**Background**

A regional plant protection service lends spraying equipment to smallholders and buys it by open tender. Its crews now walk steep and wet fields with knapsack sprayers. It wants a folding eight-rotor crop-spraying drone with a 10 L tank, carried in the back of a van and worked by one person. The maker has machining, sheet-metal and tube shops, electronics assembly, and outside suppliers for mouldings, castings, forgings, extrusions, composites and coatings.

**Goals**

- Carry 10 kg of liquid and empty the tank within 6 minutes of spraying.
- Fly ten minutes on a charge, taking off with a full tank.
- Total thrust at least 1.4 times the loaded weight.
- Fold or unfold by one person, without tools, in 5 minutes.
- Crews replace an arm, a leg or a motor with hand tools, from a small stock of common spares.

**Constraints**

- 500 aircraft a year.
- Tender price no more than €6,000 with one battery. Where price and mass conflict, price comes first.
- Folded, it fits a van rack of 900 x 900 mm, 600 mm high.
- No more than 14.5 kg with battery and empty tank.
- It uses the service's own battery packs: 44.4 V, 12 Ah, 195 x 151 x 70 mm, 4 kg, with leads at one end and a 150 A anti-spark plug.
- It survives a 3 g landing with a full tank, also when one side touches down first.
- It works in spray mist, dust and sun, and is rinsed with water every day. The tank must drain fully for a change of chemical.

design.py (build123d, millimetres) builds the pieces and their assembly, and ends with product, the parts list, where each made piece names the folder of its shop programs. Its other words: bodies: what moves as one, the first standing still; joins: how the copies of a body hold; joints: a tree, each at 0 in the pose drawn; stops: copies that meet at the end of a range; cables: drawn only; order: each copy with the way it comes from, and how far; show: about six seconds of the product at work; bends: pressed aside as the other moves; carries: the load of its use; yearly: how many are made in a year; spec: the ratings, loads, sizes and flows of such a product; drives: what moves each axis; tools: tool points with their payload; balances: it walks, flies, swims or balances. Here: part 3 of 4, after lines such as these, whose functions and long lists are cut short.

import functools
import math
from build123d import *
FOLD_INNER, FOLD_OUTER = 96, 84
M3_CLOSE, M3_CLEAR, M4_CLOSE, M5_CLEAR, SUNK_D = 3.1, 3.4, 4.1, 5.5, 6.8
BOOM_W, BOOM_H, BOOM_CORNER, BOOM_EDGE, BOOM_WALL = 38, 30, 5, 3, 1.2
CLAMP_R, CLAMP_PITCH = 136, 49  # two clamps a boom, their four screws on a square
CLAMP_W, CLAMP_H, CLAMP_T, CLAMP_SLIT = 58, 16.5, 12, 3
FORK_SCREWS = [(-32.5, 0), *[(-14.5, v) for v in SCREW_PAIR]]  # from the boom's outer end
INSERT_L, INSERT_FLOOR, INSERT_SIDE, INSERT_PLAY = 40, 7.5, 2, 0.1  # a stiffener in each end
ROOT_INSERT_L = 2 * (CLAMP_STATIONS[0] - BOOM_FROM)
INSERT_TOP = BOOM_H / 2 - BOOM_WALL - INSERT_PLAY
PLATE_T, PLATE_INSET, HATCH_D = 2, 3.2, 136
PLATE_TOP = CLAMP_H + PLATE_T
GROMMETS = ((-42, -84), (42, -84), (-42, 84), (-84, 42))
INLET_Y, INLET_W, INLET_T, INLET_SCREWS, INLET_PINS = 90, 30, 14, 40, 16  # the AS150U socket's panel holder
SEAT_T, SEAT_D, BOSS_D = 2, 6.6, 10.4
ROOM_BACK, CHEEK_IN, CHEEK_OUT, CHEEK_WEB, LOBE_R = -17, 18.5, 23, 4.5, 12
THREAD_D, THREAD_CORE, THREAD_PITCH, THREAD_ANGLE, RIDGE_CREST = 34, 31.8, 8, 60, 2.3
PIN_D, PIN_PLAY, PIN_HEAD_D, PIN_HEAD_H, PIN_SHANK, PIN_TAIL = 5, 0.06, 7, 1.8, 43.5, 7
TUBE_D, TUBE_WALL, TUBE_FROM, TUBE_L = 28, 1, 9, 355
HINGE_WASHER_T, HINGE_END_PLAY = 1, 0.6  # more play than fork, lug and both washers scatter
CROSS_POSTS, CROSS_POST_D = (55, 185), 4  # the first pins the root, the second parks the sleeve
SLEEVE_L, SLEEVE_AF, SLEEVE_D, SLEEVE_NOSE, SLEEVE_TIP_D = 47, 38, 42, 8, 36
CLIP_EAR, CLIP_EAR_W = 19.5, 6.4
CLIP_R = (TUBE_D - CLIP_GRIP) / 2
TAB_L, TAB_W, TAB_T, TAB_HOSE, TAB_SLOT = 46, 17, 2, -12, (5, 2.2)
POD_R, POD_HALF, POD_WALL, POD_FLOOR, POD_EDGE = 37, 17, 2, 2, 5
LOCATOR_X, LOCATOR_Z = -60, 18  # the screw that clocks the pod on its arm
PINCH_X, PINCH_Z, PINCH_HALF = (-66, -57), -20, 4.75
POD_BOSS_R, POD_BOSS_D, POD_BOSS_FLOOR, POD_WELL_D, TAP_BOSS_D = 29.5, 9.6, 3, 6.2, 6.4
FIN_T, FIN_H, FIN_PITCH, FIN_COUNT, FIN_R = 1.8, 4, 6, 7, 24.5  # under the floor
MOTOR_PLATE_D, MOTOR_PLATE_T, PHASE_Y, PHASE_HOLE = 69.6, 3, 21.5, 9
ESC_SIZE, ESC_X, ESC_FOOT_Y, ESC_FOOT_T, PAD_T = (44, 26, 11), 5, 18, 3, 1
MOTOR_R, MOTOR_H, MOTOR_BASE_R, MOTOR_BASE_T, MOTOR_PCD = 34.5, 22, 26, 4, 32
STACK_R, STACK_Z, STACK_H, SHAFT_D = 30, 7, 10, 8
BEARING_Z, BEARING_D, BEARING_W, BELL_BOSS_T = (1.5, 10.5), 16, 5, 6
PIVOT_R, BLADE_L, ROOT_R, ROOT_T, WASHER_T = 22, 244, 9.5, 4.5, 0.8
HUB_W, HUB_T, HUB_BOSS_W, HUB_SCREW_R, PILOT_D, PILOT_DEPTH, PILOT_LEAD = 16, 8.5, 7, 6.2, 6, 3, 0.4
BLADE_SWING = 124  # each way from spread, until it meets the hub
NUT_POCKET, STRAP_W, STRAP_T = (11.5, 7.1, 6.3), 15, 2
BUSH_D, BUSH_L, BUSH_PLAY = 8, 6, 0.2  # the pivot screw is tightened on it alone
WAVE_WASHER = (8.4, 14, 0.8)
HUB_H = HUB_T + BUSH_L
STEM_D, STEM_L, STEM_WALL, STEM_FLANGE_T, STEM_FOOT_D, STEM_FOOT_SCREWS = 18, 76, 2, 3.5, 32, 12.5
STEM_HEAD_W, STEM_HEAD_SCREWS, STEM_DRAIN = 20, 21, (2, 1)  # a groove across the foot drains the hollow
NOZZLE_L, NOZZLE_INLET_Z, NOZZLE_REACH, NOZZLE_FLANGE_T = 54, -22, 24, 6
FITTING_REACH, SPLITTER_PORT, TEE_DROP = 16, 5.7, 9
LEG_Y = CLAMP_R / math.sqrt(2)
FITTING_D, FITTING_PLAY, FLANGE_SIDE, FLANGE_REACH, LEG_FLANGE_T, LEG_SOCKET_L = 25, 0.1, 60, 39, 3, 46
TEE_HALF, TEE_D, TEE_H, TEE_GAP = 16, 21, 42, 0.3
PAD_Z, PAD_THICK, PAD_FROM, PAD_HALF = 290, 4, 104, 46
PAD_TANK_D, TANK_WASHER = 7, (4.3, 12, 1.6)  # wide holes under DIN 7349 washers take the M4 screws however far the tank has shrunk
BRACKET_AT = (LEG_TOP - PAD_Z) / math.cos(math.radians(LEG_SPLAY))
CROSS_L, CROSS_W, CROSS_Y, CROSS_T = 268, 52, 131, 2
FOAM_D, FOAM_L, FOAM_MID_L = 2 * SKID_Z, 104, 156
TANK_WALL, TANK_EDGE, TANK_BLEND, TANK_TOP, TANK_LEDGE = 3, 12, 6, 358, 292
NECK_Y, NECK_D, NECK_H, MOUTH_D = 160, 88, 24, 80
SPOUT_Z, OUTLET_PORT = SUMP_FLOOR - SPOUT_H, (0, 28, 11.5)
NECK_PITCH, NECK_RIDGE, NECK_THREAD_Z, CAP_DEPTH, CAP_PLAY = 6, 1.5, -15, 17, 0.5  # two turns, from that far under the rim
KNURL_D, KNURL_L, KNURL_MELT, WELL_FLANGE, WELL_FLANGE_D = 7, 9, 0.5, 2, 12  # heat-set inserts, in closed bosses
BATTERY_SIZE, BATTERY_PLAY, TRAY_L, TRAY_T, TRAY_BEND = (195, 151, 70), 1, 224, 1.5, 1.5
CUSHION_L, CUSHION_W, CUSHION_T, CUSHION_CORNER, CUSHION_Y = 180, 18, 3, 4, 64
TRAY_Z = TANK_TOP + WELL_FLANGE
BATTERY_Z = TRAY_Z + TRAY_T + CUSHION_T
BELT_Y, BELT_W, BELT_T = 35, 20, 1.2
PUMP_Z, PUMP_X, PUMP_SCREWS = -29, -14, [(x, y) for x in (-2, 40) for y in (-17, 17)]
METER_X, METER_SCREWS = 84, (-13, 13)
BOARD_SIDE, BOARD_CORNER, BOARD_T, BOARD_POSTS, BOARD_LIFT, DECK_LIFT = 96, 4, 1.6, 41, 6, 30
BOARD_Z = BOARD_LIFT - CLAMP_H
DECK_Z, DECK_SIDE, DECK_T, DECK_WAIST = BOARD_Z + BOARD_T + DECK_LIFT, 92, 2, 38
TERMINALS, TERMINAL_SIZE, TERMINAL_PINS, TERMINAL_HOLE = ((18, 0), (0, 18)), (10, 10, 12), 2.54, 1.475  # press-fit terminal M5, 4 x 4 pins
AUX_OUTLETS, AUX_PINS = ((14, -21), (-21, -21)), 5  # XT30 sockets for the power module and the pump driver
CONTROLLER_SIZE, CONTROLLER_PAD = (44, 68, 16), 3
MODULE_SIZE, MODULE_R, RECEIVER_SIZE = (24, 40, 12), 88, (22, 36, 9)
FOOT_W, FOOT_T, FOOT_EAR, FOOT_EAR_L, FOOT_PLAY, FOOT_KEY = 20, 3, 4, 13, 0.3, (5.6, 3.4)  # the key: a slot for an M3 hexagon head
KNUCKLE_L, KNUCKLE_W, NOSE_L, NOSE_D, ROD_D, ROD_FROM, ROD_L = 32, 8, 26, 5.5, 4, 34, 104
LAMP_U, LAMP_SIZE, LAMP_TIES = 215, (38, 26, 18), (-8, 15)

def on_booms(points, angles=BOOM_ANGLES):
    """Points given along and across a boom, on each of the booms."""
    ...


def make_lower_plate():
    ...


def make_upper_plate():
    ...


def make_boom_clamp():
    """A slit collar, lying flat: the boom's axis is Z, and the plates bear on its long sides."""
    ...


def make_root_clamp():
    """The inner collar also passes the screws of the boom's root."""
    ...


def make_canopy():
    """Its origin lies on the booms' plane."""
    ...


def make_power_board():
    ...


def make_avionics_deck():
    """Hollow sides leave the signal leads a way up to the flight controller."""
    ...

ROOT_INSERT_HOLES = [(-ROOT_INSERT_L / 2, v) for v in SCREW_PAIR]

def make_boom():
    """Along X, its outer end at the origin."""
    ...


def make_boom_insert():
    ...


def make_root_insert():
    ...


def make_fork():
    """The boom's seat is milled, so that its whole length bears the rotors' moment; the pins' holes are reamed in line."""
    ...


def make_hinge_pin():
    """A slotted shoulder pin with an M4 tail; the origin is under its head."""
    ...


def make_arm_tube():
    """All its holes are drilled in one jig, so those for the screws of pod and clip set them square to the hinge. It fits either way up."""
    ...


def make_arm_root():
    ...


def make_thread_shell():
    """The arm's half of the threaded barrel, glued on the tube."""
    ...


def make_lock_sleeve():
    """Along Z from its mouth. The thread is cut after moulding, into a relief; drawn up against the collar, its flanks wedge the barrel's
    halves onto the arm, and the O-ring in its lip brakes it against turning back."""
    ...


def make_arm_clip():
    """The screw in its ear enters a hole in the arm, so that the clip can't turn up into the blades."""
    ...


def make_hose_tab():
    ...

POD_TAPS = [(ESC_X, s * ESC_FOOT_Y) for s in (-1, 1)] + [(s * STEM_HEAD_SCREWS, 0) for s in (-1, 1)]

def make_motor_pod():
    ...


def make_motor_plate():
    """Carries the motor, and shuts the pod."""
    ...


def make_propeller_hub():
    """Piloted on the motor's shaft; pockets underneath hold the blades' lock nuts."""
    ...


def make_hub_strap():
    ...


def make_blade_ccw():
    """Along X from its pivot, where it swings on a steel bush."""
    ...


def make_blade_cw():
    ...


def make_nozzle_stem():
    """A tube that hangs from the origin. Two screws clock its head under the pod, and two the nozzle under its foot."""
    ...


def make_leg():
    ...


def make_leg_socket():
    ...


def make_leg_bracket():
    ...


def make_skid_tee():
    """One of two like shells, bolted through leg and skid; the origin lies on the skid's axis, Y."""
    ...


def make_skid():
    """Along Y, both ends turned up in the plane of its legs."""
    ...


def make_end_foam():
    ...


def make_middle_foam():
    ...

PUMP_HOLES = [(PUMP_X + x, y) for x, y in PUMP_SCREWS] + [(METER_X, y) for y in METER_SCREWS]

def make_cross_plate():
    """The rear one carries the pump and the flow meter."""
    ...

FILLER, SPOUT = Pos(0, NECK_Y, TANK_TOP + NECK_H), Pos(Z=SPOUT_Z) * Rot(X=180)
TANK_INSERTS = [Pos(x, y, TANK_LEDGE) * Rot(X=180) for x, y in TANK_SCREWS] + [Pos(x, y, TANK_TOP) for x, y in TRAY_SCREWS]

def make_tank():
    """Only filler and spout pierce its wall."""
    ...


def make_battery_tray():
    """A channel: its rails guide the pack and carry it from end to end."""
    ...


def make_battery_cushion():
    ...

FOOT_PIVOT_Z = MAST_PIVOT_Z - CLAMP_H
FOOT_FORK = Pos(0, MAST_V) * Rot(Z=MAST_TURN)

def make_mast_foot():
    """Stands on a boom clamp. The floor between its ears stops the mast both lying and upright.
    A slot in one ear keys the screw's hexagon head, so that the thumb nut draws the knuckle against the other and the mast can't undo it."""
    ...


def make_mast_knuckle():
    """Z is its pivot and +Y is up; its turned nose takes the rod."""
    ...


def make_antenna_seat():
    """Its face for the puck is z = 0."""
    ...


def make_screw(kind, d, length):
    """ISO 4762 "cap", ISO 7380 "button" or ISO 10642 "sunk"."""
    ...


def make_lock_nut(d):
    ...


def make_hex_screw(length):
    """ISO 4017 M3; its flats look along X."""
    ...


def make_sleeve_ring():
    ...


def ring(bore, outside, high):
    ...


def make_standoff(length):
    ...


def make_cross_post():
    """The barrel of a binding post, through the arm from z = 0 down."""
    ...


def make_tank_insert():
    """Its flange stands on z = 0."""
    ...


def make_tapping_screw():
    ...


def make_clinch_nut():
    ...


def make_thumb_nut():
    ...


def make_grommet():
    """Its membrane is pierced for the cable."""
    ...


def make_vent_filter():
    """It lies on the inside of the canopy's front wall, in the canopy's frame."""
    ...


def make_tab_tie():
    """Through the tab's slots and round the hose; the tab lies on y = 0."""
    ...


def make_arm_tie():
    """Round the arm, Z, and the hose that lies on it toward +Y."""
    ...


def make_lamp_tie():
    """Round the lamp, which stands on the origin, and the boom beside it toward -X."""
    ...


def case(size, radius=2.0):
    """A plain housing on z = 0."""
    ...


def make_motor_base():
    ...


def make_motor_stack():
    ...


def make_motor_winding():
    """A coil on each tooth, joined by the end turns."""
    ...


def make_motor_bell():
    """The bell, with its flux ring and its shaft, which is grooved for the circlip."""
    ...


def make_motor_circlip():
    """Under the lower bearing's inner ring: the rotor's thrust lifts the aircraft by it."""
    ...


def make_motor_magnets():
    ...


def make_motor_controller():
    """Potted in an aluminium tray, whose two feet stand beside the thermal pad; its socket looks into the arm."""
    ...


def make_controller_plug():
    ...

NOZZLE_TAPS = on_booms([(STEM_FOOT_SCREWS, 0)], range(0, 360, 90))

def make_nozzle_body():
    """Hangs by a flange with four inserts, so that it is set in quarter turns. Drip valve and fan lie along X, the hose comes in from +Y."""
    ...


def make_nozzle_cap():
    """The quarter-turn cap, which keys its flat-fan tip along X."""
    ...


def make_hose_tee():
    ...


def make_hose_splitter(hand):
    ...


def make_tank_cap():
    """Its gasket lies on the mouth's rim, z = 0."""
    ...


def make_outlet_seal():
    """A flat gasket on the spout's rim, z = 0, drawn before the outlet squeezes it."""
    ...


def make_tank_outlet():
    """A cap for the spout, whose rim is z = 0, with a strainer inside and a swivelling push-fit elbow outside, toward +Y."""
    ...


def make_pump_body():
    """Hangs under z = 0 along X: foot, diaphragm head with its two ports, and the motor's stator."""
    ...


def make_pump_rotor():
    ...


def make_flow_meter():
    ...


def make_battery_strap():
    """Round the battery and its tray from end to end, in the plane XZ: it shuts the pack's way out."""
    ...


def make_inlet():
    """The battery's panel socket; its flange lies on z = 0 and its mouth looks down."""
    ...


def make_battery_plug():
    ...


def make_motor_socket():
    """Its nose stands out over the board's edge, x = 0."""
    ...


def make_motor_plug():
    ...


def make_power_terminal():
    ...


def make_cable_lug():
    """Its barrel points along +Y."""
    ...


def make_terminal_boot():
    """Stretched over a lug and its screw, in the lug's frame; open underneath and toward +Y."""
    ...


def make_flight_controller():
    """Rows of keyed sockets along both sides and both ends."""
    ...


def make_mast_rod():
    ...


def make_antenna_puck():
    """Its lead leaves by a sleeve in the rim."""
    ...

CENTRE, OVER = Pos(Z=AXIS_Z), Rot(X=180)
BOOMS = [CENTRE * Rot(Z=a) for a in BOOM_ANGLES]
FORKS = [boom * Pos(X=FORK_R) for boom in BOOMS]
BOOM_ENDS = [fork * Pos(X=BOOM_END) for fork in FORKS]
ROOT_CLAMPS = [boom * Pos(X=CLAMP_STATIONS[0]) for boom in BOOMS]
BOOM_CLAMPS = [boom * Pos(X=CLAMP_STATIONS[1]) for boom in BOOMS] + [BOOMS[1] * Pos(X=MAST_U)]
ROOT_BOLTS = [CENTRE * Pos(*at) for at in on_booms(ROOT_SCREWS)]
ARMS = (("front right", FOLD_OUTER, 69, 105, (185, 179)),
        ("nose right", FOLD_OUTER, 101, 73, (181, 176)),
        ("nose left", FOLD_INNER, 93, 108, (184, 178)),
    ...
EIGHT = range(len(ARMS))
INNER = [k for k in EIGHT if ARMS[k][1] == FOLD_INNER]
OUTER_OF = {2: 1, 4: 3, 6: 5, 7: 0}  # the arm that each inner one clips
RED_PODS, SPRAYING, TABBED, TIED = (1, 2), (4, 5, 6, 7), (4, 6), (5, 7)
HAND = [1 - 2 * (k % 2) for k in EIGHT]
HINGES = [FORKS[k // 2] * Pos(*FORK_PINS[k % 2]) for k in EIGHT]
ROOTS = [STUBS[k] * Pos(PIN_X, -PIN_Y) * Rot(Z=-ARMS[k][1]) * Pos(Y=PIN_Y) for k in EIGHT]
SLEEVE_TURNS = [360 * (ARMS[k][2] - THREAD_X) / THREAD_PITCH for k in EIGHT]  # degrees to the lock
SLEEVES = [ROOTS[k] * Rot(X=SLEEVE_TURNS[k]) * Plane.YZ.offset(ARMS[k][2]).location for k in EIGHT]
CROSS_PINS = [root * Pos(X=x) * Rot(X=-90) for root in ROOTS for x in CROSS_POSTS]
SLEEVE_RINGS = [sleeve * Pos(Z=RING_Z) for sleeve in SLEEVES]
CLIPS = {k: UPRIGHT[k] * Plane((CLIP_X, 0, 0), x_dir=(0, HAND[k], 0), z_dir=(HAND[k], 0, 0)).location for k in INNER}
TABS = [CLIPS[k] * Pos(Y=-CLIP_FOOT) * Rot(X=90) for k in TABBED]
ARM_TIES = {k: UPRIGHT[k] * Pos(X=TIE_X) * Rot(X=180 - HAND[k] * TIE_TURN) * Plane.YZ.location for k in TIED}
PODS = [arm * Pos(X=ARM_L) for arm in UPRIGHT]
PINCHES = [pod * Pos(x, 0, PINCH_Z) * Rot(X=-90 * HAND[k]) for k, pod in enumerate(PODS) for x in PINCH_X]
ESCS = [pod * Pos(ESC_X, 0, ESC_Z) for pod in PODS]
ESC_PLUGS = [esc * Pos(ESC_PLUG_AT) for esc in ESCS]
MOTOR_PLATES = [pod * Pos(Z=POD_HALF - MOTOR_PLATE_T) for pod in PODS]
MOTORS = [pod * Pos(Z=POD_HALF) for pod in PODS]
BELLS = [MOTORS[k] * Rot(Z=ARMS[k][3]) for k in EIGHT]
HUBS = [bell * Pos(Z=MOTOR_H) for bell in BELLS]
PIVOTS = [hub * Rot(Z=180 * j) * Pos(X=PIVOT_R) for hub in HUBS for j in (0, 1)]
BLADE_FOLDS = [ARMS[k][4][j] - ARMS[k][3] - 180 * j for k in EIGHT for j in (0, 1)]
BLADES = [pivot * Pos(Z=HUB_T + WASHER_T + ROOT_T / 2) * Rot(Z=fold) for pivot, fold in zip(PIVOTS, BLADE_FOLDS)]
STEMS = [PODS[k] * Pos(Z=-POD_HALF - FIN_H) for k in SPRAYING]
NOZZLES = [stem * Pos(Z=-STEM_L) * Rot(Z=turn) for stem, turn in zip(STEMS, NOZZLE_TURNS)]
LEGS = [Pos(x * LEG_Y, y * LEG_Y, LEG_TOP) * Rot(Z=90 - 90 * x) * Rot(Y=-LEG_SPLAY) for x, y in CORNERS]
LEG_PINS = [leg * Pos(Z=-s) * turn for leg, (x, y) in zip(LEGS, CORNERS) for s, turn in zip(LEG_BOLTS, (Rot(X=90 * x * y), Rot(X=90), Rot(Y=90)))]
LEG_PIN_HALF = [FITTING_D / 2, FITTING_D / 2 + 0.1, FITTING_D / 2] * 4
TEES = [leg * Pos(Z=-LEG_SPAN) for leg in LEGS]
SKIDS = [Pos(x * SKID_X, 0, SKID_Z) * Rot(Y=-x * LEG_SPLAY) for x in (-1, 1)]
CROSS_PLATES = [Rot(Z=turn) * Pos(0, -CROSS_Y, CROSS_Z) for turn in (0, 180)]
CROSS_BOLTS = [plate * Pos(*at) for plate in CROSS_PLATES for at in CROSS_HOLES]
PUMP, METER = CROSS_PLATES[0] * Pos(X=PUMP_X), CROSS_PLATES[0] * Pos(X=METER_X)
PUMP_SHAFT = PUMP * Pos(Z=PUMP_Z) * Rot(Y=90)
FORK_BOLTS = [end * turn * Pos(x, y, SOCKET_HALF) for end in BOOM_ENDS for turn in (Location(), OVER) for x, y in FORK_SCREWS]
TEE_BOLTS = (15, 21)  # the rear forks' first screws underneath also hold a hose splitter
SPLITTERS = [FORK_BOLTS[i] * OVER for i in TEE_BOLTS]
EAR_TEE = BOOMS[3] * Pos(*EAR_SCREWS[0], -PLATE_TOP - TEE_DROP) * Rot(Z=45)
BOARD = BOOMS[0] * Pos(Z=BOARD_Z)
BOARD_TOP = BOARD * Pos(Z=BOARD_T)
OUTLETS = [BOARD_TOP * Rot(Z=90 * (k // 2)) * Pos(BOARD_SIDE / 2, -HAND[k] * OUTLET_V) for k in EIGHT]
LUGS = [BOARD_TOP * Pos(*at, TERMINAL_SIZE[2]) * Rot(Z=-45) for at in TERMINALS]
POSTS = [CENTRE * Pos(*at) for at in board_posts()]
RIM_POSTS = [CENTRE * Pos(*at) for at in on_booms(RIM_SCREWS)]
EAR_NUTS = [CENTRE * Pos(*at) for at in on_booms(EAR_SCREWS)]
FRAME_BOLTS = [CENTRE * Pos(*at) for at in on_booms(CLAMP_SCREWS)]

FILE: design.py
MAST_BOLTS = [BOOM_CLAMPS[-1] * Pos(Y=s * CLAMP_PITCH / 2) for s in (-1, 1)]
INLET = CENTRE * Pos(0, INLET_Y, -CLAMP_H)
CONTROLLER = CENTRE * Pos(Z=DECK_Z + DECK_T + CONTROLLER_PAD)
POWER_MODULE, PUMP_DRIVER = CENTRE * Pos(MODULE_R, 0, -CLAMP_H), CENTRE * Pos(0, -MODULE_R, -CLAMP_H) * Rot(Z=90)
RECEIVER = CENTRE * Pos(HATCH_D / 2 + RECEIVER_SIZE[0] / 2 + 4, 0, PLATE_TOP)
MAST_FOOT = BOOM_CLAMPS[-1] * Pos(Z=CLAMP_H)
MAST = MAST_FOOT * FOOT_FORK * Pos(Z=FOOT_PIVOT_Z)
MAST_PIN = MAST * Rot(X=90)
PUCK = MAST * Pos(X=ROD_FROM + ROD_L) * Rot(Y=90)
LAMP = BOOMS[1] * Pos(LAMP_U, BOOM_W / 2 + LAMP_SIZE[1] / 2, 0)


def each(piece, places):
    return [place * piece for place in places]


def lifted(places, z, turn=Location()):
    return [place * Pos(Z=z) * turn for place in places]


def around(places, radius, count, start=0):
    return [place * Rot(Z=start + 360 * k / count) * Pos(X=radius) for place in places for k in range(count)]


if __name__ == "__main__":
    pod, clip, nut = make_motor_pod(), make_arm_clip(), make_lock_nut(3)
    strap_top = HUB_H + STRAP_T
    assembly = Compound(children=[
        CENTRE * Pos(Z=-PLATE_TOP) * make_lower_plate(),  # Lower plate-1
        CENTRE * Pos(Z=CLAMP_H) * make_upper_plate(),  # Upper plate-1
        CENTRE * make_canopy(),  # Canopy-1
        *each(make_vent_filter(), [CENTRE, CENTRE * Rot(Z=180)]),  # Vent filter
        *each(make_boom_clamp(), [at * Plane.YZ.location for at in BOOM_CLAMPS]),  # Boom clamp
        *each(make_root_clamp(), [at * Plane.YZ.location for at in ROOT_CLAMPS]),  # Root clamp
        *each(make_screw("button", 5, 12), lifted(ROOT_BOLTS, PLATE_TOP)),  # Upper root screw
        *each(make_screw("button", 5, 16), lifted(ROOT_BOLTS, -PLATE_TOP - LEG_FLANGE_T, OVER)),  # Lower root screw
        *each(make_screw("cap", 3, 45), lifted(FRAME_BOLTS, PLATE_TOP)),  # Frame bolt
        *each(nut, lifted(FRAME_BOLTS, -PLATE_TOP - LEG_FLANGE_T, OVER)),  # Frame nut
        *each(make_standoff(2 * CLAMP_H), lifted(RIM_POSTS, -CLAMP_H)),  # Rim standoff
        *each(make_screw("button", 3, 8), lifted(RIM_POSTS, -PLATE_TOP, OVER)),  # Standoff screw
        *each(make_clinch_nut(), lifted(EAR_NUTS, CLAMP_H, OVER)),  # Ear nut
        *each(make_screw("button", 3, 8), lifted(RIM_POSTS + EAR_NUTS, PLATE_TOP + SEAT_T)),  # Canopy screw
        *each(make_grommet(), [CENTRE * Pos(*at, -PLATE_TOP) for at in GROMMETS]),  # Grommet
        *each(make_boom(), BOOM_ENDS),  # Boom
        *each(make_boom_insert(), BOOM_ENDS),  # Boom insert
        *each(make_root_insert(), [at * Pos(X=ROOT_INSERT_L / 2) for at in ROOT_CLAMPS]),  # Root insert
        *each(make_fork(), FORKS),  # Fork
        *each(make_screw("button", 5, 12), [at * Pos(Z=2 * (i in TEE_BOLTS)) for i, at in enumerate(FORK_BOLTS)]),  # Fork screw
        *each(make_hinge_pin(), lifted(HINGES, CHEEK_OUT - PIN_HEAD_H - 0.2)),  # Hinge pin
        *each(ring(5.3, 10, HINGE_WASHER_T), [at * turn * Pos(Z=CHEEK_IN - HINGE_WASHER_T) for at in HINGES for turn in (Location(), OVER)]),  # Hinge washer
        *each(make_lock_nut(4), lifted(HINGES, -CHEEK_OUT, OVER)),  # Hinge nut
        *each(make_arm_tube(), ROOTS),  # Arm tube
        *each(make_arm_root(), ROOTS),  # Arm root
        *each(make_thread_shell(), ROOTS),  # Thread shell
        *each(make_lock_sleeve(), SLEEVES),  # Lock sleeve
        *each(make_sleeve_ring(), SLEEVE_RINGS),  # Sleeve ring
        *each(make_cross_post(), lifted(CROSS_PINS, TUBE_D / 2)),  # Cross post
        *each(make_screw("button", 3, 6), lifted(CROSS_PINS, -TUBE_D / 2, OVER)),  # Cross post screw
        *each(clip, [CLIPS[2], CLIPS[6]]),  # Yellow clip
        *each(clip, [CLIPS[4], CLIPS[7]]),  # Red clip
        *each(make_screw("button", 3, 8), [at * Pos(X=-CLIP_EAR) * Rot(Y=-90) for at in CLIPS.values()]),  # Clip screw
        *each(make_hose_tab(), TABS),  # Hose tab
        *each(make_tapping_screw(), lifted(TABS, TAB_T)),  # Tab screw
        *each(make_tab_tie(), [at * Pos(X=TAB_HOSE) * Rot(X=90) for at in TABS]),  # Tab tie
        *each(make_arm_tie(), ARM_TIES.values()),  # Arm tie
        *each(pod, [PODS[k] for k in EIGHT if k not in RED_PODS]),  # Black pod
        *each(pod, [PODS[k] for k in RED_PODS]),  # Red pod
        *each(make_screw("cap", 3, 14), lifted(PINCHES, -PINCH_HALF, OVER)),  # Pinch screw
        *each(nut, lifted(PINCHES, PINCH_HALF)),  # Pinch nut
        *each(make_screw("button", 3, 6), [at * Pos(LOCATOR_X, 0, LOCATOR_Z) for at in PODS]),  # Locating screw
        *each(make_motor_plate(), MOTOR_PLATES),  # Motor plate
        *each(make_screw("cap", 3, 8), lifted(around(MOTOR_PLATES, POD_BOSS_R, 4, 45), -POD_BOSS_FLOOR, OVER)),  # Pod screw
        *each(make_screw("sunk", 3, 6), lifted(around(MOTOR_PLATES, MOTOR_PCD / 2, 4, 45), 0.04, OVER)),  # Motor screw
        *each(case((*ESC_SIZE[:2], PAD_T)), lifted(ESCS, -PAD_T)),  # Thermal pad
        *each(make_motor_controller(), ESCS),  # Motor controller
        *each(make_screw("button", 3, 8), lifted(around(ESCS, ESC_FOOT_Y, 2, 90), ESC_FOOT_T - PAD_T)),  # Controller screw
        *each(make_controller_plug(), ESC_PLUGS),  # Controller plug
        *each(make_motor_base(), MOTORS),  # Motor base
        *each(make_motor_stack(), MOTORS),  # Motor stator
        *each(make_motor_winding(), MOTORS),  # Motor winding
        *each(ring(10.7, BEARING_D, BEARING_W), [at * Pos(Z=z) for at in MOTORS for z in BEARING_Z]),  # Bearing outer ring
        *each(ring(SHAFT_D, 10.6, BEARING_W), [at * Pos(Z=z) for at in MOTORS for z in BEARING_Z]),  # Bearing inner ring
        *each(make_motor_bell(), BELLS),  # Motor bell
        *each(make_motor_magnets(), BELLS),  # Motor magnets
        *each(make_motor_circlip(), BELLS),  # Motor circlip
        *each(make_propeller_hub(), HUBS),  # Propeller hub
        *each(make_hub_strap(), lifted(HUBS, HUB_H)),  # Hub strap
        *each(make_screw("button", 3, 8), lifted(HUBS, strap_top)),  # Strap screw
        *each(make_screw("button", 3, 22), lifted(around(HUBS, HUB_SCREW_R, 2), strap_top)),  # Hub screw
        *each(make_blade_cw(), [at for i, at in enumerate(BLADES) if HAND[i // 2] > 0]),  # Blade CW
        *each(make_blade_ccw(), [at for i, at in enumerate(BLADES) if HAND[i // 2] < 0]),  # Blade CCW
        *each(ring(M4_CLOSE, BUSH_D, BUSH_L), lifted(PIVOTS, HUB_T)),  # Blade bush
        *each(ring(BUSH_D + BUSH_PLAY, STRAP_W - 1, WASHER_T), lifted(PIVOTS, HUB_T)),  # Blade washer
        *each(ring(*WAVE_WASHER), lifted(PIVOTS, HUB_H - WAVE_WASHER[2])),  # Blade wave washer
        *each(make_screw("button", 4, 16), lifted(PIVOTS, strap_top)),  # Blade screw
        *each(make_lock_nut(4), lifted(PIVOTS, NUT_POCKET[2], OVER)),  # Blade nut
        *each(make_nozzle_stem(), STEMS),  # Nozzle stem
        *each(make_screw("button", 3, 8), lifted(around(STEMS, STEM_HEAD_SCREWS, 2), -STEM_FLANGE_T, OVER)),  # Stem screw
        *each(make_screw("button", 3, 8), lifted(around(STEMS, STEM_FOOT_SCREWS, 2, 90), STEM_FLANGE_T - STEM_L - 0.08)),  # Nozzle screw
        *each(make_nozzle_body(), NOZZLES),  # Nozzle body
        *each(make_nozzle_cap(), NOZZLES),  # Nozzle cap
        *each(make_leg_socket(), LEGS),  # Leg socket
        *each(make_leg(), LEGS),  # Leg
        *each(make_leg_bracket(), lifted(LEGS, -BRACKET_AT)),  # Leg bracket
        *each(make_skid_tee(), [at * Rot(Z=turn) for at in TEES for turn in (180, 0)]),  # Skid tee
        *each(make_screw("button", 3, 30), [at * Pos(Z=h) for at, h in zip(LEG_PINS, LEG_PIN_HALF)]),  # Leg bolt
        *each(nut, [at * Pos(Z=-h) * OVER for at, h in zip(LEG_PINS, LEG_PIN_HALF)]),  # Leg nut
        *each(make_skid(), SKIDS),  # Skid
        *each(make_screw("button", 3, 25), [at * Rot(Y=90) * Pos(Z=TEE_D / 2) for at in TEES]),  # Skid bolt
        *each(nut, [at * Rot(Y=-90) * Pos(Z=TEE_D / 2) for at in TEES]),  # Skid nut
        *each(make_middle_foam(), [at * Rot(X=90) for at in SKIDS]),  # Middle foam
        *each(make_end_foam(), [at * Pos(Y=s * (LEG_Y + TEE_HALF + 2 + FOAM_L / 2)) * Rot(X=90) for at in SKIDS for s in (-1, 1)]),  # End foam
        *each(make_cross_plate(), CROSS_PLATES),  # Cross plate
        *each(make_screw("button", 3, 12), lifted(CROSS_BOLTS, CROSS_T + PAD_THICK)),  # Cross bolt
        *each(nut, lifted(CROSS_BOLTS, 0, OVER)),  # Cross nut
        make_tank(),  # Tank-1
        FILLER * make_tank_cap(),  # Tank cap-1
        SPOUT * make_outlet_seal(),  # Outlet seal-1
        SPOUT * make_tank_outlet(),  # Tank outlet-1
        *each(make_tank_insert(), TANK_INSERTS),  # Tank insert
        *each(ring(*TANK_WASHER), lifted(TANK_INSERTS[:4], WELL_FLANGE + PAD_THICK)),  # Tank washer
        *each(make_screw("button", 4, 10), lifted(TANK_INSERTS[:4], WELL_FLANGE + PAD_THICK + TANK_WASHER[2]) + lifted(TANK_INSERTS[4:], WELL_FLANGE + TRAY_T)),  # Tank screw
        PUMP * make_pump_body(),  # Pump body-1
        PUMP_SHAFT * make_pump_rotor(),  # Pump rotor-1
        METER * make_flow_meter(),  # Flow meter-1
        *each(make_screw("button", 3, 6), [CROSS_PLATES[0] * Pos(*at, CROSS_T) for at in PUMP_HOLES]),  # Pump screw
        SPLITTERS[0] * make_hose_splitter(-1),  # Left splitter-1
        SPLITTERS[1] * make_hose_splitter(1),  # Right splitter-1
        EAR_TEE * make_hose_tee(),  # Hose tee-1
        EAR_TEE * ring(3.2, 6, TEE_DROP),  # Tee spacer-1
        EAR_TEE * Pos(Z=-2) * OVER * make_screw("button", 3, 18),  # Tee screw-1
        EAR_TEE * Pos(Z=TEE_DROP + PLATE_T) * nut,  # Tee nut-1
        Pos(Z=TRAY_Z) * make_battery_tray(),  # Battery tray-1
        *each(make_battery_cushion(), [Pos(0, s * CUSHION_Y, TRAY_Z + TRAY_T) * Rot(Z=90) for s in (-1, 1)]),  # Battery cushion
        Pos(Z=BATTERY_Z) * case(BATTERY_SIZE, 5),  # Battery-1
        *each(make_battery_strap(), [Pos(0, s * BELT_Y, TRAY_Z) for s in (-1, 1)]),  # Battery strap
        INLET * make_inlet(),  # Battery socket-1
        INLET * make_battery_plug(),  # Battery plug-1
        *each(make_screw("button", 3, 6), lifted(around([INLET], INLET_SCREWS / 2, 2), -PLATE_T, OVER)),  # Socket screw
        BOARD * make_power_board(),  # Power board-1
        *each(ring(3.2, 6, BOARD_LIFT), lifted(POSTS, -CLAMP_H)),  # Board spacer

        *each(make_standoff(DECK_LIFT), lifted(POSTS, BOARD_Z + BOARD_T)),  # Deck standoff
        *each(make_screw("button", 3, 18), lifted(POSTS, -PLATE_TOP, OVER)),  # Board screw
        *each(make_motor_socket(), OUTLETS),  # Motor socket
        *each(make_motor_plug(), OUTLETS),  # Motor plug
        *each(make_power_terminal(), [BOARD_TOP * Pos(*at) for at in TERMINALS]),  # Power terminal
        *each(make_cable_lug(), LUGS),  # Cable lug
        *each(ring(5.3, 10, 0.5), lifted(LUGS, 2)),  # Lug washer
        *each(make_screw("button", 5, 10), lifted(LUGS, 2.5)),  # Lug screw
        *each(make_terminal_boot(), LUGS),  # Terminal boot
        *each(case((10.2, 5.2, 12), 1), [BOARD_TOP * Pos(*at) for at in AUX_OUTLETS]),  # Aux connector
        BOOMS[0] * Pos(Z=DECK_Z) * make_avionics_deck(),  # Avionics deck-1
        *each(make_screw("button", 3, 8), lifted(POSTS, DECK_Z + DECK_T)),  # Deck screw
        CONTROLLER * Pos(Z=-CONTROLLER_PAD) * case((36, 56, CONTROLLER_PAD)),  # Damping pad-1
        CONTROLLER * make_flight_controller(),  # Flight controller-1
        POWER_MODULE * case(MODULE_SIZE),  # Power module-1
        PUMP_DRIVER * case(MODULE_SIZE),  # Pump driver-1
        RECEIVER * case(RECEIVER_SIZE),  # Receiver-1
        LAMP * case(LAMP_SIZE),  # Status lamp-1
        *each(make_lamp_tie(), [LAMP * Plane.YZ.offset(x).location for x in LAMP_TIES]),  # Lamp tie
        MAST_FOOT * make_mast_foot(),  # Mast foot-1
        *each(make_screw("cap", 3, 40), lifted(MAST_BOLTS, CLAMP_H + FOOT_T)),  # Foot bolt
        *each(nut, lifted(MAST_BOLTS, -CLAMP_H, OVER)),  # Foot nut
        MAST_PIN * make_mast_knuckle(),  # Mast knuckle-1
        MAST_PIN * Pos(Z=KNUCKLE_W / 2) * make_hex_screw(20),  # Mast screw-1
        MAST_PIN * OVER * Pos(Z=KNUCKLE_W / 2 + FOOT_EAR) * ring(3.2, 7, 0.5),  # Mast washer-1
        MAST_PIN * OVER * Pos(Z=KNUCKLE_W / 2 + FOOT_EAR + 0.5) * make_thumb_nut(),  # Thumb nut-1
        PUCK * Pos(Z=-ROD_L) * make_mast_rod(),  # Mast rod-1
        PUCK * make_antenna_seat(),  # Antenna seat-1
        PUCK * make_antenna_puck(),  # Antenna-1
    ])


# ---------------------------------------------------------------- the product

def named(piece, k=0, count=1):
    """The names of the k-th set of so many copies."""
    return [f"{piece}-{k * count + i + 1}" for i in range(count)]


def one(piece, k=0):
    return named(piece, k)[0]


def spot(place, *at):
    return [round(v, 3) for v in (place * Pos(*at)).position]


def heading(place, *way):
    return [round(v, 5) for v in ((place * Pos(*way)).position - place.position).normalized()]


BLACK, BRIGHT, ANODISED, CARBON = "#2b2d30 plastic", "stainless steel", "#222326 anodised", "#303236 anodised"
BLACKENED, POWDER = "blackened stainless steel", "#26282b paint"
ALUMINIUM, DIE_CAST, NYLON, LAMINATE = "aluminium 6061-T6", "aluminium A380", "PA6-GF30", "phenolic laminate"
MOTOR = "brushless outrunner motor 6010, 130 rpm/V, 44.4 V, 770 W, on two 688 ball bearings"
PUMP_UNIT = "brushless motor 44.4 V 25 W with diaphragm pump head, 2 L/min at 3 bar, brass inserts in its foot"
NOZZLE = "spray nozzle with drip valve, strainer and 110-015 flat-fan tip, 0.6 L/min, brass inserts in its flange"  # at 3 bar


def made(name, material, finish, folder=None, **more):
    return {name: {"folder": folder or name.lower().replace(" ", "_"), "material": material, "finish": finish, **more}}


def bought(name, what, finish=BRIGHT, **more):
    return {name: {"bought": what, "finish": finish, **more}}


def thread(d, start, end, male=False):
    return {"male": male, "d": d, "pitch": {3: 0.5, 4: 0.7, 5: 0.8}[d], "from": list(start), "to": list(end)}


def tapped(d, points, start, end):
    return [thread(d, (x, y, start), (x, y, end)) for x, y in points]


def insert_threads(screws):
    return [t for s in (-1, 1) for t in tapped(5, screws, s * INSERT_TOP, s * (INSERT_TOP - INSERT_FLOOR))]


POD_THREADS = tapped(3, POD_TAPS, POD_FLOOR - POD_HALF, -POD_HALF - FIN_H) + tapped(3, [(LOCATOR_X, 0)], LOCATOR_Z, TUBE_D / 2)
CLIP_THREADS = [thread(3, (-CLIP_EAR, 0, 0), (-CLIP_R, 0, 0))]

# Screws that go into metal without a lock nut or spring washer are set with medium threadlocker.
PIECES = {
    **made("Lower plate", ALUMINIUM, CARBON), **made("Upper plate", ALUMINIUM, CARBON), **made("Canopy", "ASA", "#f4f5f8 plastic"),
    **made("Boom clamp", ALUMINIUM, ANODISED), **made("Root clamp", ALUMINIUM, ANODISED), **made("Boom", ALUMINIUM, CARBON),
    **made("Boom insert", "aluminium 6063-T6", "aluminium", threads=insert_threads(FORK_SCREWS)),
    **made("Root insert", "aluminium 6063-T6", "aluminium", threads=insert_threads(ROOT_INSERT_HOLES)),
    **made("Fork", NYLON, BLACK), **made("Arm tube", ALUMINIUM, CARBON), **made("Arm root", NYLON, BLACK),
    **made("Hinge pin", "stainless steel 303", BLACKENED, threads=[thread(4, (0, 0, -PIN_SHANK - 1.5), (0, 0, -PIN_SHANK - PIN_TAIL), True)]),
    **made("Thread shell", NYLON, BLACK), **made("Lock sleeve", NYLON, BLACK), **made("Hose tab", "acetal (POM)", BLACK),
    **made("Yellow clip", NYLON, "#b9b446 plastic", "arm_clip", flexible=True, threads=CLIP_THREADS),
    **made("Red clip", NYLON, "#b5303c plastic", "arm_clip", flexible=True, threads=CLIP_THREADS),
    **made("Black pod", DIE_CAST, POWDER, "motor_pod", threads=POD_THREADS), **made("Red pod", DIE_CAST, "#d23a4c paint", "motor_pod", threads=POD_THREADS),
    **made("Motor plate", ALUMINIUM, ANODISED, threads=tapped(3, on_booms([(POD_BOSS_R, 0)]), MOTOR_PLATE_T, 0)),
    **made("Propeller hub", ALUMINIUM, ANODISED, threads=tapped(3, [(0, 0)], HUB_H, PILOT_DEPTH)), **made("Hub strap", ALUMINIUM, ANODISED),
    **made("Blade CW", NYLON, "#383b3f plastic"), **made("Blade CCW", NYLON, "#383b3f plastic"),
    **made("Nozzle stem", NYLON, BLACK),
    **made("Leg", ALUMINIUM, CARBON), **made("Leg socket", DIE_CAST, POWDER), **made("Leg bracket", NYLON, BLACK), **made("Skid tee", NYLON, BLACK),
    **made("Skid", ALUMINIUM, ANODISED), **made("End foam", "foam", "black rubber"), **made("Middle foam", "foam", "black rubber"),
    **made("Cross plate", ALUMINIUM, CARBON), **made("Battery tray", "aluminium 5052-H32", ANODISED), **made("Avionics deck", LAMINATE, BLACK),
    **made("Tank", "HDPE", "#dcdde0 plastic"),
    **made("Battery cushion", "rubber EPDM", "black rubber"), **made("Power board", "FR4", "green plastic"),
    **made("Mast foot", ALUMINIUM, ANODISED), **made("Mast knuckle", ALUMINIUM, ANODISED), **made("Antenna seat", "ABS", BLACK),
    **bought("Upper root screw", "ISO7380 M5x12"), **bought("Lower root screw", "ISO7380 M5x16"), **bought("Lug washer", "DIN137 M5"),
    **bought("Frame bolt", "ISO4762 M3x45"), **bought("Standoff screw", "ISO7380 M3x8"), **bought("Ear nut", "CLINCH M3"),
    **bought("Canopy screw", "ISO7380 M3x8", BLACKENED), **bought("Fork screw", "ISO7380 M5x12"),
    **bought("Hinge washer", "NYLON M5", BLACK), **bought("Hinge nut", "ISO10511 M4"), **bought("Cross post screw", "ISO7380 M3x6"),
    **bought("Tab screw", "TAPPING 2.9x9.5", BLACKENED), **bought("Pinch screw", "ISO4762 M3x14", BLACKENED),
    **bought("Pod screw", "ISO4762 M3x8"), **bought("Motor screw", "ISO10642 M3x6"), **bought("Strap screw", "ISO7380 M3x8"),
    **bought("Hub screw", "ISO7380 M3x22", BLACKENED), **bought("Blade nut", "ISO10511 M4"),
    **bought("Blade screw", "ISO7380 M4x16"), **bought("Stem screw", "ISO7380 M3x8"), **bought("Leg bolt", "ISO7380 M3x30"),
    **bought("Skid bolt", "ISO7380 M3x25"), **bought("Cross bolt", "ISO7380 M3x12"), **bought("Tank screw", "ISO7380 M4x10"),
    **bought("Pump screw", "ISO7380 M3x6", BLACKENED), **bought("Tee screw", "ISO7380 M3x18"),
    **bought("Socket screw", "ISO7380 M3x6"), **bought("Board screw", "ISO7380 M3x18"), **bought("Lug screw", "ISO7380 M5x10"),
    **bought("Deck screw", "ISO7380 M3x8"), **bought("Foot bolt", "ISO4762 M3x40", BLACKENED), **bought("Mast screw", "ISO4017 M3x20"),
    **bought("Thumb nut", "DIN466 M3", BLACKENED), **bought("Mast washer", "DIN137 M3"), **bought("Clip screw", "ISO7380 M3x8", BLACKENED),
    **bought("Locating screw", "ISO7380 M3x6"), **bought("Controller screw", "ISO7380 M3x8"), **bought("Nozzle screw", "ISO7380 M3x8"),
    **bought("Sleeve ring", "ORING 27.5x1.5", "black rubber", material="rubber EPDM"),
    **bought("Blade bush", "stainless spacer 4.1 x 8 x 6", material="stainless steel", grams=1.8),
    **bought("Blade washer", "nylon washer 8.2 x 14 x 0.8", "white plastic", material="PA6", grams=0.1),
    **bought("Blade wave washer", "single-wave spring washer 8.4 x 14 x 0.3, 1.2 high, 42 N/mm", material="stainless spring steel 301", grams=0.2, flexible=True),
    **bought("Vent filter", "self-adhesive water-repellent vent membrane 86 x 48", "black fabric", material="fabric", grams=0.8),
    **bought("Terminal boot", "insulating boot for an M5 cable lug", "black rubber", material="silicone", grams=1.5),
    **{f"{use} nut": {"bought": "ISO10511 M3", "finish": BRIGHT} for use in ("Frame", "Pinch", "Leg", "Skid", "Cross", "Tee", "Foot")},
    **bought("Bearing outer ring", MOTOR, material="steel", grams=2.6), **bought("Bearing inner ring", MOTOR, material="steel", grams=1.4),
    **bought("Cross post", "binding post barrel M3 x 28", material="stainless steel", grams=2.6, threads=[thread(3, (0, 0, -TUBE_D), (0, 0, 9 - TUBE_D))]),
    **bought("Rim standoff", "hexagon standoff M3 x 33, tapped through", "#b02028 anodised", material="aluminium", grams=1.7, threads=tapped(3, [(0, 0)], 0, 2 * CLAMP_H)),
    **bought("Deck standoff", "hexagon standoff M3 x 30, tapped through", BLACK, material="PA6", grams=0.7, threads=tapped(3, [(0, 0)], 0, DECK_LIFT)),
    **bought("Board spacer", "nylon spacer 3.2 x 6 x 6", "white plastic", material="PA6", grams=0.2),
    **bought("Tee spacer", "nylon spacer 3.2 x 6 x 9", BLACK, material="PA6", grams=0.2),
    **bought("Grommet", "membrane grommet for a 14 mm hole", "black rubber", material="rubber EPDM", grams=0.6),
    **bought("Motor base", MOTOR, ANODISED, material="aluminium", grams=28, threads=tapped(3, on_booms([(MOTOR_PCD / 2, 0)]), 0, MOTOR_BASE_T)),
    **bought("Motor stator", MOTOR, "steel", material="electrical steel", grams=90), **bought("Motor winding", MOTOR, "copper", material="copper", grams=52),
    **bought("Motor bell", MOTOR, ANODISED, material="aluminium", grams=70, threads=tapped(3, [(-HUB_SCREW_R, 0), (HUB_SCREW_R, 0)], MOTOR_H, MOTOR_H - BELL_BOSS_T)),
    **bought("Motor magnets", MOTOR, "nickel", material="neodymium", grams=32), **bought("Motor circlip", MOTOR, material="steel", grams=0.2),
    **bought("Motor controller", "potted brushless motor controller, 12S, 25 A, 40 A peak, with current limit and MR30 socket", ANODISED, material="aluminium", grams=36),
    **bought("Controller plug", "MR30 plug, three poles, 15 A, 30 A peak", "#e0a820 plastic", material="PA6", grams=1.5),
    **bought("Thermal pad", "adhesive thermal pad 44 x 26 x 1", "grey rubber", material="silicone", grams=3),
    **bought("Nozzle body", NOZZLE, BLACK, material="PP", grams=32, threads=tapped(3, NOZZLE_TAPS, 0, -NOZZLE_FLANGE_T)),
    **bought("Nozzle cap", NOZZLE, "#1f8a5a plastic", material="acetal", grams=8),
    **bought("Tank cap", "vented tank cap, 91 x 6 thread, with EPDM gasket", BLACK, material="PP", grams=38),
    **bought("Tank outlet", "tank outlet cap, 39 x 6 thread, with strainer and swivelling push-fit elbow for 8 mm hose", BLACK, material="PP", grams=20),
    **bought("Outlet seal", "flat gasket 26 x 36 x 2", "black rubber", material="rubber EPDM", grams=1.2),
    **bought("Tab tie", "cable tie 3.6 x 100", BLACK, material="PA6", grams=0.3), **bought("Arm tie", "cable tie 3.6 x 150", BLACK, material="PA6", grams=0.5),
    **bought("Lamp tie", "cable tie 3.6 x 200", BLACK, material="PA6", grams=0.7),
    **bought("Mast rod", "antenna mast rod, pultruded carbon, 4 x 104", BLACK, material="carbon fibre", grams=2),
    **bought("Tank insert", "flanged heat-set insert M4, knurl 7 x 9, for a 6.5 hole", material="stainless steel", grams=3.4, threads=tapped(4, [(0, 0)], WELL_FLANGE, -KNURL_L)),
    **bought("Tank washer", "thick washer DIN 7349, 4.3 x 12 x 1.6", material="stainless steel", grams=1.2),
    **bought("Pump body", PUMP_UNIT, BLACK, material="PA6", grams=290, threads=tapped(3, PUMP_SCREWS, 0, -5)),
    **bought("Pump rotor", PUMP_UNIT, ANODISED, material="aluminium", grams=70),
    **bought("Flow meter", "turbine flow sensor 5 V, 0.3 to 6 L/min, 6 mm hose, brass inserts in its foot", BLACK, material="acetal", grams=32, threads=tapped(3, [(0, y) for y in METER_SCREWS], 0, -5)),
    **bought("Left splitter", "push-fit Y for 6 mm hose, lug on the left", BLACK, material="acetal", grams=8),
    **bought("Right splitter", "push-fit Y for 6 mm hose, lug on the right", BLACK, material="acetal", grams=8),
    **bought("Hose tee", "push-fit tee for 6 mm hose", "#3c3f9a plastic", material="acetal", grams=7),
    **bought("Battery", "lithium polymer pack 12S, 44.4 V, 12 Ah, 20 C, with 150 A fuse, protection board and thermistor", "#25272b plastic", material="ABS", grams=4000),
    **bought("Battery strap", "hook-and-loop strap with buckle, 20 x 700", "black fabric", material="fabric", grams=15),
    **bought("Battery socket", "AS150U socket, 150 A, in a panel holder with brass inserts", "#e0a820 plastic", material="PA6", grams=16, threads=tapped(3, [(-INLET_SCREWS / 2, 0), (INLET_SCREWS / 2, 0)], 0, 4)),
    **bought("Battery plug", "AS150U anti-spark plug, 150 A", "#e0a820 plastic", material="PA6", grams=16),
    **bought("Motor socket", "XT60PW board socket, 30 A", "#e0a820 plastic", material="PA6", grams=4),
    **bought("Motor plug", "XT60 plug, 30 A", "#e0a820 plastic", material="PA6", grams=4),
    **bought("Aux connector", "XT30 board socket with its plug, 15 A", "#e0a820 plastic", material="PA6", grams=2),
    **bought("Power terminal", "press-fit board terminal M5, 16 pins, 160 A", "brass", material="brass", grams=9, threads=tapped(5, [(0, 0)], TERMINAL_SIZE[2], 2)),
    **bought("Cable lug", "crimp lug 10 mm2, M5", "tin", material="copper", grams=4),
    **bought("Flight controller", "crop-spraying flight controller 5 V 3 W, with three inertial units and two barometers", "aluminium", material="aluminium", grams=75),
    **bought("Damping pad", "adhesive damping foam 36 x 56 x 3", "black rubber", material="foam", grams=2),
    **bought("Power module", "power module, 12S to 5 V 3 A, with voltage sensing and fuse", BLACK, material="ABS", grams=30),
    **bought("Pump driver", "brushless pump driver 12S 5 A", BLACK, material="ABS", grams=22),
    **bought("Receiver", "radio receiver 2.4 GHz, 5 V", BLACK, material="ABS", grams=12),
    **bought("Status lamp", "status LED module 5 V 1 W", BLACK, material="ABS", grams=14),
    **bought("Antenna", "satellite receiver and compass puck, 5 V", "#f2f2ee plastic", material="ABS", grams=28),
}

ARM = [f"{name} arm" for name, *_ in ARMS]
FOLD, LOCK, SPIN = ([f"{name} {what}" for name, *_ in ARMS] for what in ("fold", "lock", "rotor"))
SWING = [f"{name} blade {j}" for name, *_ in ARMS for j in "AB"]
POD = [one("Red pod", RED_PODS.index(k)) if k in RED_PODS else one("Black pod", k - sum(r < k for r in RED_PODS)) for k in EIGHT]
CLIP = {2: "Yellow clip-1", 6: "Yellow clip-2", 4: "Red clip-1", 7: "Red clip-2"}
BLADE = [name for k in EIGHT for name in named("Blade CW" if HAND[k] > 0 else "Blade CCW", k // 2, 2)]


def sets(k, **counts):
    return [name for piece, count in counts.items() for name in named(piece.replace("_", " "), k, count)]


def extras(k):
    """What only some arms carry."""
    return ([CLIP[k], one("Clip screw", INNER.index(k))] if k in CLIP else []) + (sets(TABBED.index(k), Hose_tab=1, Tab_screw=1, Tab_tie=1) if k in TABBED else []) + (
        sets(TIED.index(k), Arm_tie=1) if k in TIED else []) + (
        sets(SPRAYING.index(k), Nozzle_stem=1, Stem_screw=2, Nozzle_screw=2, Nozzle_body=1, Nozzle_cap=1) if k in SPRAYING else [])


BODIES = {"frame": ["Lower plate-1"], "mast": sets(0, Mast_knuckle=1, Mast_rod=1, Antenna_seat=1, Antenna=1), "pump rotor": ["Pump rotor-1"], "cap": ["Tank cap-1"],
          "outlet": ["Tank outlet-1", "Outlet seal-1"]}
JOINTS, STOPS, DRIVES = [], [], []
for k in EIGHT:
    BODIES[ARM[k]] = [POD[k], *extras(k), *sets(
        k, Arm_tube=1, Arm_root=1, Thread_shell=1, Cross_post=2, Cross_post_screw=2, Pinch_screw=2, Pinch_nut=2, Locating_screw=1, Motor_plate=1, Pod_screw=4,
        Motor_screw=4, Thermal_pad=1, Motor_controller=1, Controller_screw=2, Controller_plug=1, Motor_base=1, Motor_stator=1, Motor_winding=1, Bearing_outer_ring=2)]
    BODIES[LOCK[k]] = sets(k, Lock_sleeve=1, Sleeve_ring=1)
    BODIES[SPIN[k]] = sets(k, Motor_bell=1, Motor_magnets=1, Motor_circlip=1, Bearing_inner_ring=2, Propeller_hub=1, Hub_strap=1, Strap_screw=1, Hub_screw=2,
                           Blade_bush=2, Blade_washer=2, Blade_wave_washer=2, Blade_screw=2, Blade_nut=2)
    mate = OUTER_OF.get(k, next((i for i in INNER if OUTER_OF[i] == k), None))
    opened = {FOLD[i]: ARMS[i][1] for i in sorted((k, mate), key=lambda i: i in INNER)}
    JOINTS.append({"name": FOLD[k], "type": "hinge", "on": "frame", "moves": ARM[k], "at": spot(HINGES[k], 0, 0, 0), "axis": [0, 0, HAND[k]], "range": [0, ARMS[k][1]],
                   **({"after": {FOLD[mate]: FOLD_OUTER}} if k in INNER else {"holds_by": [CLIP[mate], one("Arm tube", k)]})})
    STOPS.append({"joint": FOLD[k], "at": ARMS[k][1], "between": [one("Arm tube", k), one("Fork", k // 2)]})
    parked = 360 * (CROSS_POSTS[1] - 3.5 - SLEEVE_L - ARMS[k][2]) / THREAD_PITCH
    JOINTS.append({"name": LOCK[k], "type": "screw", "on": ARM[k], "moves": LOCK[k], "at": spot(ROOTS[k], ARMS[k][2], 0, 0), "axis": heading(ROOTS[k], -1, 0, 0),
                   "pitch": THREAD_PITCH, "range": [-parked, SLEEVE_TURNS[k]], "after": opened, "comes_out": True, "holds_by": sets(k, Sleeve_ring=1, Arm_tube=1)})
    STOPS.append({"joint": LOCK[k], "at": SLEEVE_TURNS[k], "between": [one("Lock sleeve", k), one("Thread shell", k)]})
    spread = {SWING[i]: -BLADE_FOLDS[i] for i in (2 * k, 2 * k + 1)}
    JOINTS.append({"name": SPIN[k], "type": "hinge", "on": ARM[k], "moves": SPIN[k], "at": spot(MOTORS[k], 0, 0, 0), "axis": [0, 0, -HAND[k]], "after": {**opened, **spread}})
    DRIVES.append({"joint": SPIN[k], "by": [one("Motor stator", k), one("Motor bell", k)], "rated": 0.9, "peak": 1.2, "speed": 5770 * 6, "brake": False})
    for i in (2 * k, 2 * k + 1):
        BODIES[SWING[i]] = [BLADE[i]]
        JOINTS.append({"name": SWING[i], "type": "hinge", "on": SPIN[k], "moves": SWING[i], "at": spot(BLADES[i], 0, 0, 0), "axis": [0, 0, 1],
                       "range": [-BLADE_SWING - BLADE_FOLDS[i], BLADE_SWING - BLADE_FOLDS[i]], "after": {**opened, SWING[i ^ 1]: spread[SWING[i ^ 1]]},
                       "holds_by": [one("Blade wave washer", i), BLADE[i]]})
JOINTS.append({"name": "mast", "type": "hinge", "on": "frame", "moves": "mast", "at": spot(MAST, 0, 0, 0), "axis": heading(MAST, 0, -1, 0), "range": [0, 90],
               "holds_by": ["Mast foot-1", "Mast knuckle-1"]})
STOPS += [{"joint": "mast", "at": at, "between": ["Mast knuckle-1", "Mast foot-1"]} for at in (0, 90)]
JOINTS += [{"name": name, "type": "screw", "on": "frame", "moves": body, "at": spot(rim, 0, 0, 0), "axis": heading(rim, 0, 0, 1),
            "pitch": NECK_PITCH, "range": [0, 3 * 360], "comes_out": True} for name, body, rim in (("filler cap", "cap", FILLER), ("drain", "outlet", SPOUT))]
JOINTS.append({"name": "pump", "type": "hinge", "on": "frame", "moves": "pump rotor", "at": spot(PUMP_SHAFT, 0, 0, 0), "axis": [1, 0, 0]})
DRIVES.append({"joint": "pump", "by": ["Pump body-1", "Pump rotor-1"], "rated": 0.06, "peak": 0.15, "speed": 3000 * 6, "brake": False})


def joined(how, first, second):
    """Each of the first to its partner among the second."""
    return [[a, second[i * len(second) // len(first)], how] for i, a in enumerate(first)]


def every(piece, count):
    return named(piece, 0, count)


JOINS = [
    *joined("glue", every("Arm root", 8), every("Arm tube", 8)), *joined("glue", every("Thread shell", 8), every("Arm tube", 8)),
    *joined("glue", every("Boom insert", 4), every("Boom", 4)), *joined("glue", every("Root insert", 4), every("Boom", 4)),
    *joined("clamp", POD, every("Arm tube", 8)),
    *joined("clamp", every("Root clamp", 4), every("Boom", 4)), *joined("clamp", every("Boom clamp", 4), every("Boom", 4)), ["Boom clamp-5", "Boom-2", "clamp"],
    *joined("tie", every("Tab tie", 2), every("Hose tab", 2)), *joined("tie", every("Arm tie", 2), [one("Arm tube", k) for k in TIED]),
    *joined("clamp", [CLIP[k] for k in INNER], [one("Arm tube", k) for k in INNER]),
    *joined("glue", every("Thermal pad", 8), POD), *joined("press", every("Controller plug", 8), every("Motor controller", 8)),
    *joined("snap", every("Sleeve ring", 8), every("Lock sleeve", 8)), *joined("glue", every("Vent filter", 2), ["Canopy-1"]),
    *joined("snap", every("Terminal boot", 2), every("Cable lug", 2)), *joined("tie", every("Lamp tie", 2), ["Status lamp-1"]),
    *joined("press", every("Ear nut", 8), ["Upper plate-1"]), *joined("snap", every("Grommet", len(GROMMETS)), ["Lower plate-1"]),
    *joined("glue", every("Middle foam", 2), every("Skid", 2)), *joined("glue", every("End foam", 4), every("Skid", 2)),
    *joined("press", every("Tank insert", 8), ["Tank-1"]),
    *joined("glue", every("Battery cushion", 2), ["Battery tray-1"]),
    *joined("tie", every("Battery strap", 2), ["Battery-1"]), *joined("tie", every("Battery strap", 2), ["Battery tray-1"]),
    *joined("solder", every("Motor socket", 8) + every("Aux connector", 2), ["Power board-1"]), *joined("press", every("Power terminal", 2), ["Power board-1"]),
    *joined("press", every("Motor plug", 8), every("Motor socket", 8)), ["Battery plug-1", "Battery socket-1", "press"],
    ["Damping pad-1", "Avionics deck-1", "glue"], ["Flight controller-1", "Damping pad-1", "glue"], ["Receiver-1", "Upper plate-1", "glue"],
    ["Power module-1", "Lower plate-1", "glue"], ["Pump driver-1", "Lower plate-1", "glue"], ["Status lamp-1", "Boom-2", "glue"],
    ["Mast rod-1", "Mast knuckle-1", "glue"], ["Antenna seat-1", "Mast rod-1", "glue"], ["Antenna-1", "Antenna seat-1", "glue"],
]


# Order of assembly

WORLD, UP, DOWN = Location(), (0, 0, 1), (0, 0, -1)


def put(copies, way=None, travel=40, place=WORLD):
    step = {"put": [copies] if isinstance(copies, str) else list(copies)}
    return {**step, "from": heading(place, *way), "travel": travel} if way else step


def group(name, steps, way=None, travel=40, place=WORLD):
    return [{"group": name, "steps": steps}, put("@" + name, way, travel, place)]


def pod_steps(k):
    steps = [put(POD[k]), put(one("Thermal pad", k), UP), put(one("Motor controller", k), UP), put(named("Controller screw", k, 2), UP)]
    if k in SPRAYING:
        n = SPRAYING.index(k)
        nozzle = [put(one("Nozzle stem", n)), put(sets(n, Nozzle_body=1, Nozzle_cap=1), DOWN), put(named("Nozzle screw", n, 2), UP, 15)]
        steps += [*group(f"nozzle {n + 1}", nozzle, DOWN), put(named("Stem screw", n, 2), DOWN, 15)]
    return steps


def motor_steps(k):
    """The boom's leads are drawn through the hinged arm and plugged in, before the motor shuts the pod."""
    motor = [put(sets(k, Motor_base=1, Motor_stator=1, Motor_winding=1, Bearing_outer_ring=2, Bearing_inner_ring=2, Motor_bell=1, Motor_magnets=1, Motor_circlip=1)),
             put(one("Motor plate", k), DOWN), put(named("Motor screw", k, 4), DOWN)]
    return [put(one("Controller plug", k), (-1, 0, 0), 10, PODS[k]), *group(f"motor {k + 1}", motor, UP), put(named("Pod screw", k, 4), DOWN, 50)]


def arm_steps(k):
    at, posts, screws = ROOTS[k], named("Cross post", k, 2), named("Cross post screw", k, 2)
    steps = [put(one("Arm tube", k)), put(one("Arm root", k), (-1, 0, 0), 70, at), put(one("Thread shell", k), (0, -1, 0), 30, at),
             put(posts[0], (0, 1, 0), 40, at), put(screws[0], (0, -1, 0), 20, at),
             *group(f"sleeve {k + 1}", [put(one("Lock sleeve", k)), put(one("Sleeve ring", k), (1, 0, 0), 10, at)], (1, 0, 0), 320, at),
             put(posts[1], (0, 1, 0), 40, at), put(screws[1], (0, -1, 0), 20, at)]
    if k in CLIP:
        steps += [put(CLIP[k], (1, 0, 0), 140, at), put(one("Clip screw", INNER.index(k)), (0, -1, 0), 15, at)]
    if k in TABBED:
        steps += [put(name, DOWN, 20) for name in sets(TABBED.index(k), Hose_tab=1, Tab_screw=1)]
    return steps + [*group(f"pod {k + 1}", pod_steps(k), (1, 0, 0), 50, at), put(one("Locating screw", k), UP, 15),
                    put(named("Pinch screw", k, 2), (0, -1, 0), 30, at), put(named("Pinch nut", k, 2), (0, 1, 0), 20, at)]


def propeller_steps(k):
    """Blades are dried, weighed and paired within 0.05 g; the propeller is then balanced on a mandrel in its pilot, by sanding the heavy tip."""
    washers, waves = named("Blade washer", k, 2), named("Blade wave washer", k, 2)
    low_first = (2 * k, 2 * k + 1) if HAND[k] > 0 else (2 * k + 1, 2 * k)
    return [put(one("Propeller hub", k)), put(named("Blade nut", k, 2), DOWN, 15), put(named("Blade bush", k, 2), UP, 15), put(washers, UP, 15),
            *[put(BLADE[i], UP) for i in low_first], put(waves, UP, 15), put(one("Hub strap", k), UP, 15), put(one("Strap screw", k), UP, 15), put(named("Blade screw", k, 2), UP, 20)]


def boom_steps(b):
    under = named("Fork screw", 2 * b + 1, 3)
    steps = [put(one("Boom", b)), put(one("Boom insert", b), (1, 0, 0), 50, BOOMS[b]), put(one("Root insert", b), (-1, 0, 0), 30, BOOMS[b]),
             put(one("Fork", b), (1, 0, 0), 60, BOOMS[b]),
             put(named("Fork screw", 2 * b, 3), UP, 20), put(under[1:], DOWN, 20)]
    if 6 * b + 3 in TEE_BOLTS:
        steps.append(put(("Left splitter-1", "Right splitter-1")[b - 2], DOWN))
    collars = ["Boom clamp-5"] * (b == 1) + [one("Boom clamp", b), one("Root clamp", b)]
    return steps + [put(under[0], DOWN, 35), *[put(collar, (-1, 0, 0), 170, BOOMS[b]) for collar in collars]]


def leg_steps(n):
    at, bolts, nuts = LEGS[n], named("Leg bolt", n, 3), named("Leg nut", n, 3)
    return [put(one("Leg", n)), put(one("Leg bracket", n), UP, 230, at), put(bolts[1], (0, -1, 0), 45, at), put(nuts[1], (0, 1, 0), 20, at)]


def skid_steps(s):
    """The foam is worked along the skid, round its bends."""
    foam = [one("Middle foam", s), *named("End foam", s, 2)]
    return [put(one("Skid", s)), *[{"put": [copy], "along": one("Skid", s)} for copy in foam], put(named("Skid tee", s, 4)[::2], (-1, 0, 0), 30, LEGS[2 * s])]


def leg_bolt_steps(n):
    at, bolts, nuts = LEGS[n], named("Leg bolt", n, 3), named("Leg nut", n, 3)
    return [put(bolts[0], UP, 42, LEG_PINS[3 * n]), put(nuts[0], DOWN, 15, LEG_PINS[3 * n]), put(one("Skid tee", 2 * n + 1), (1, 0, 0), 30, at),
            put([bolts[2], one("Skid bolt", n)], (1, 0, 0), 42, at), put([nuts[2], one("Skid nut", n)], (-1, 0, 0), 15, at)]


BOARD_STEPS = [put("Power board-1"), put(every("Motor socket", 8), UP), put(every("Power terminal", 2), UP), put(every("Aux connector", 2), UP)]
TANK_STEPS = [put("Tank-1"), put(named("Tank insert", 0, 4), DOWN, 20), put(named("Tank insert", 1, 4), UP, 20),
              {"group": "outlet", "steps": [put("Tank outlet-1"), put("Outlet seal-1", UP, 30)]},
              {**put("@outlet", DOWN, 5 * NECK_PITCH), "lead": NECK_PITCH, "at": [0, 0, SPOUT_Z]},
              {**put("Tank cap-1", UP, 3 * NECK_PITCH), "lead": NECK_PITCH, "at": [0, NECK_Y, TANK_TOP]}, put("Battery tray-1", UP), put(named("Tank screw", 1, 4), UP, 20), put(every("Battery cushion", 2), UP)]
PUMP_STEPS = [put("Cross plate-1"), put(["Pump body-1", "Pump rotor-1"], DOWN), put("Flow meter-1", DOWN), put(every("Pump screw", 6), UP, 20)]
MAST_STEPS = [put("Mast rod-1"), put("Mast knuckle-1", (-1, 0, 0), 30, MAST), put("Antenna seat-1", (1, 0, 0), 30, MAST), put("Antenna-1", (1, 0, 0), 30, MAST)]
ORDER = [
    put("Lower plate-1"), put(every("Grommet", len(GROMMETS)), UP, 15), put("Battery socket-1", UP), put(every("Socket screw", 2), DOWN, 20),
    put(every("Rim standoff", 8), UP), put(every("Standoff screw", 8), DOWN, 20), put(every("Board spacer", 4), UP), *group("power board", BOARD_STEPS, UP, 60),
    put(every("Deck standoff", 4), UP), put(every("Board screw", 4), DOWN, 25), put(every("Cable lug", 2), UP), put(every("Lug washer", 2), UP), put(every("Lug screw", 2), UP),
    *[put(one("Terminal boot", i), UP, 25) for i in range(2)],
    put(["Power module-1", "Pump driver-1"], UP), *[step for b in range(4) for step in group(f"boom {b + 1}", boom_steps(b), UP, 70)],
    *[put(one("Motor plug", k), (1, 0, 0), 12, OUTLETS[k]) for k in EIGHT],
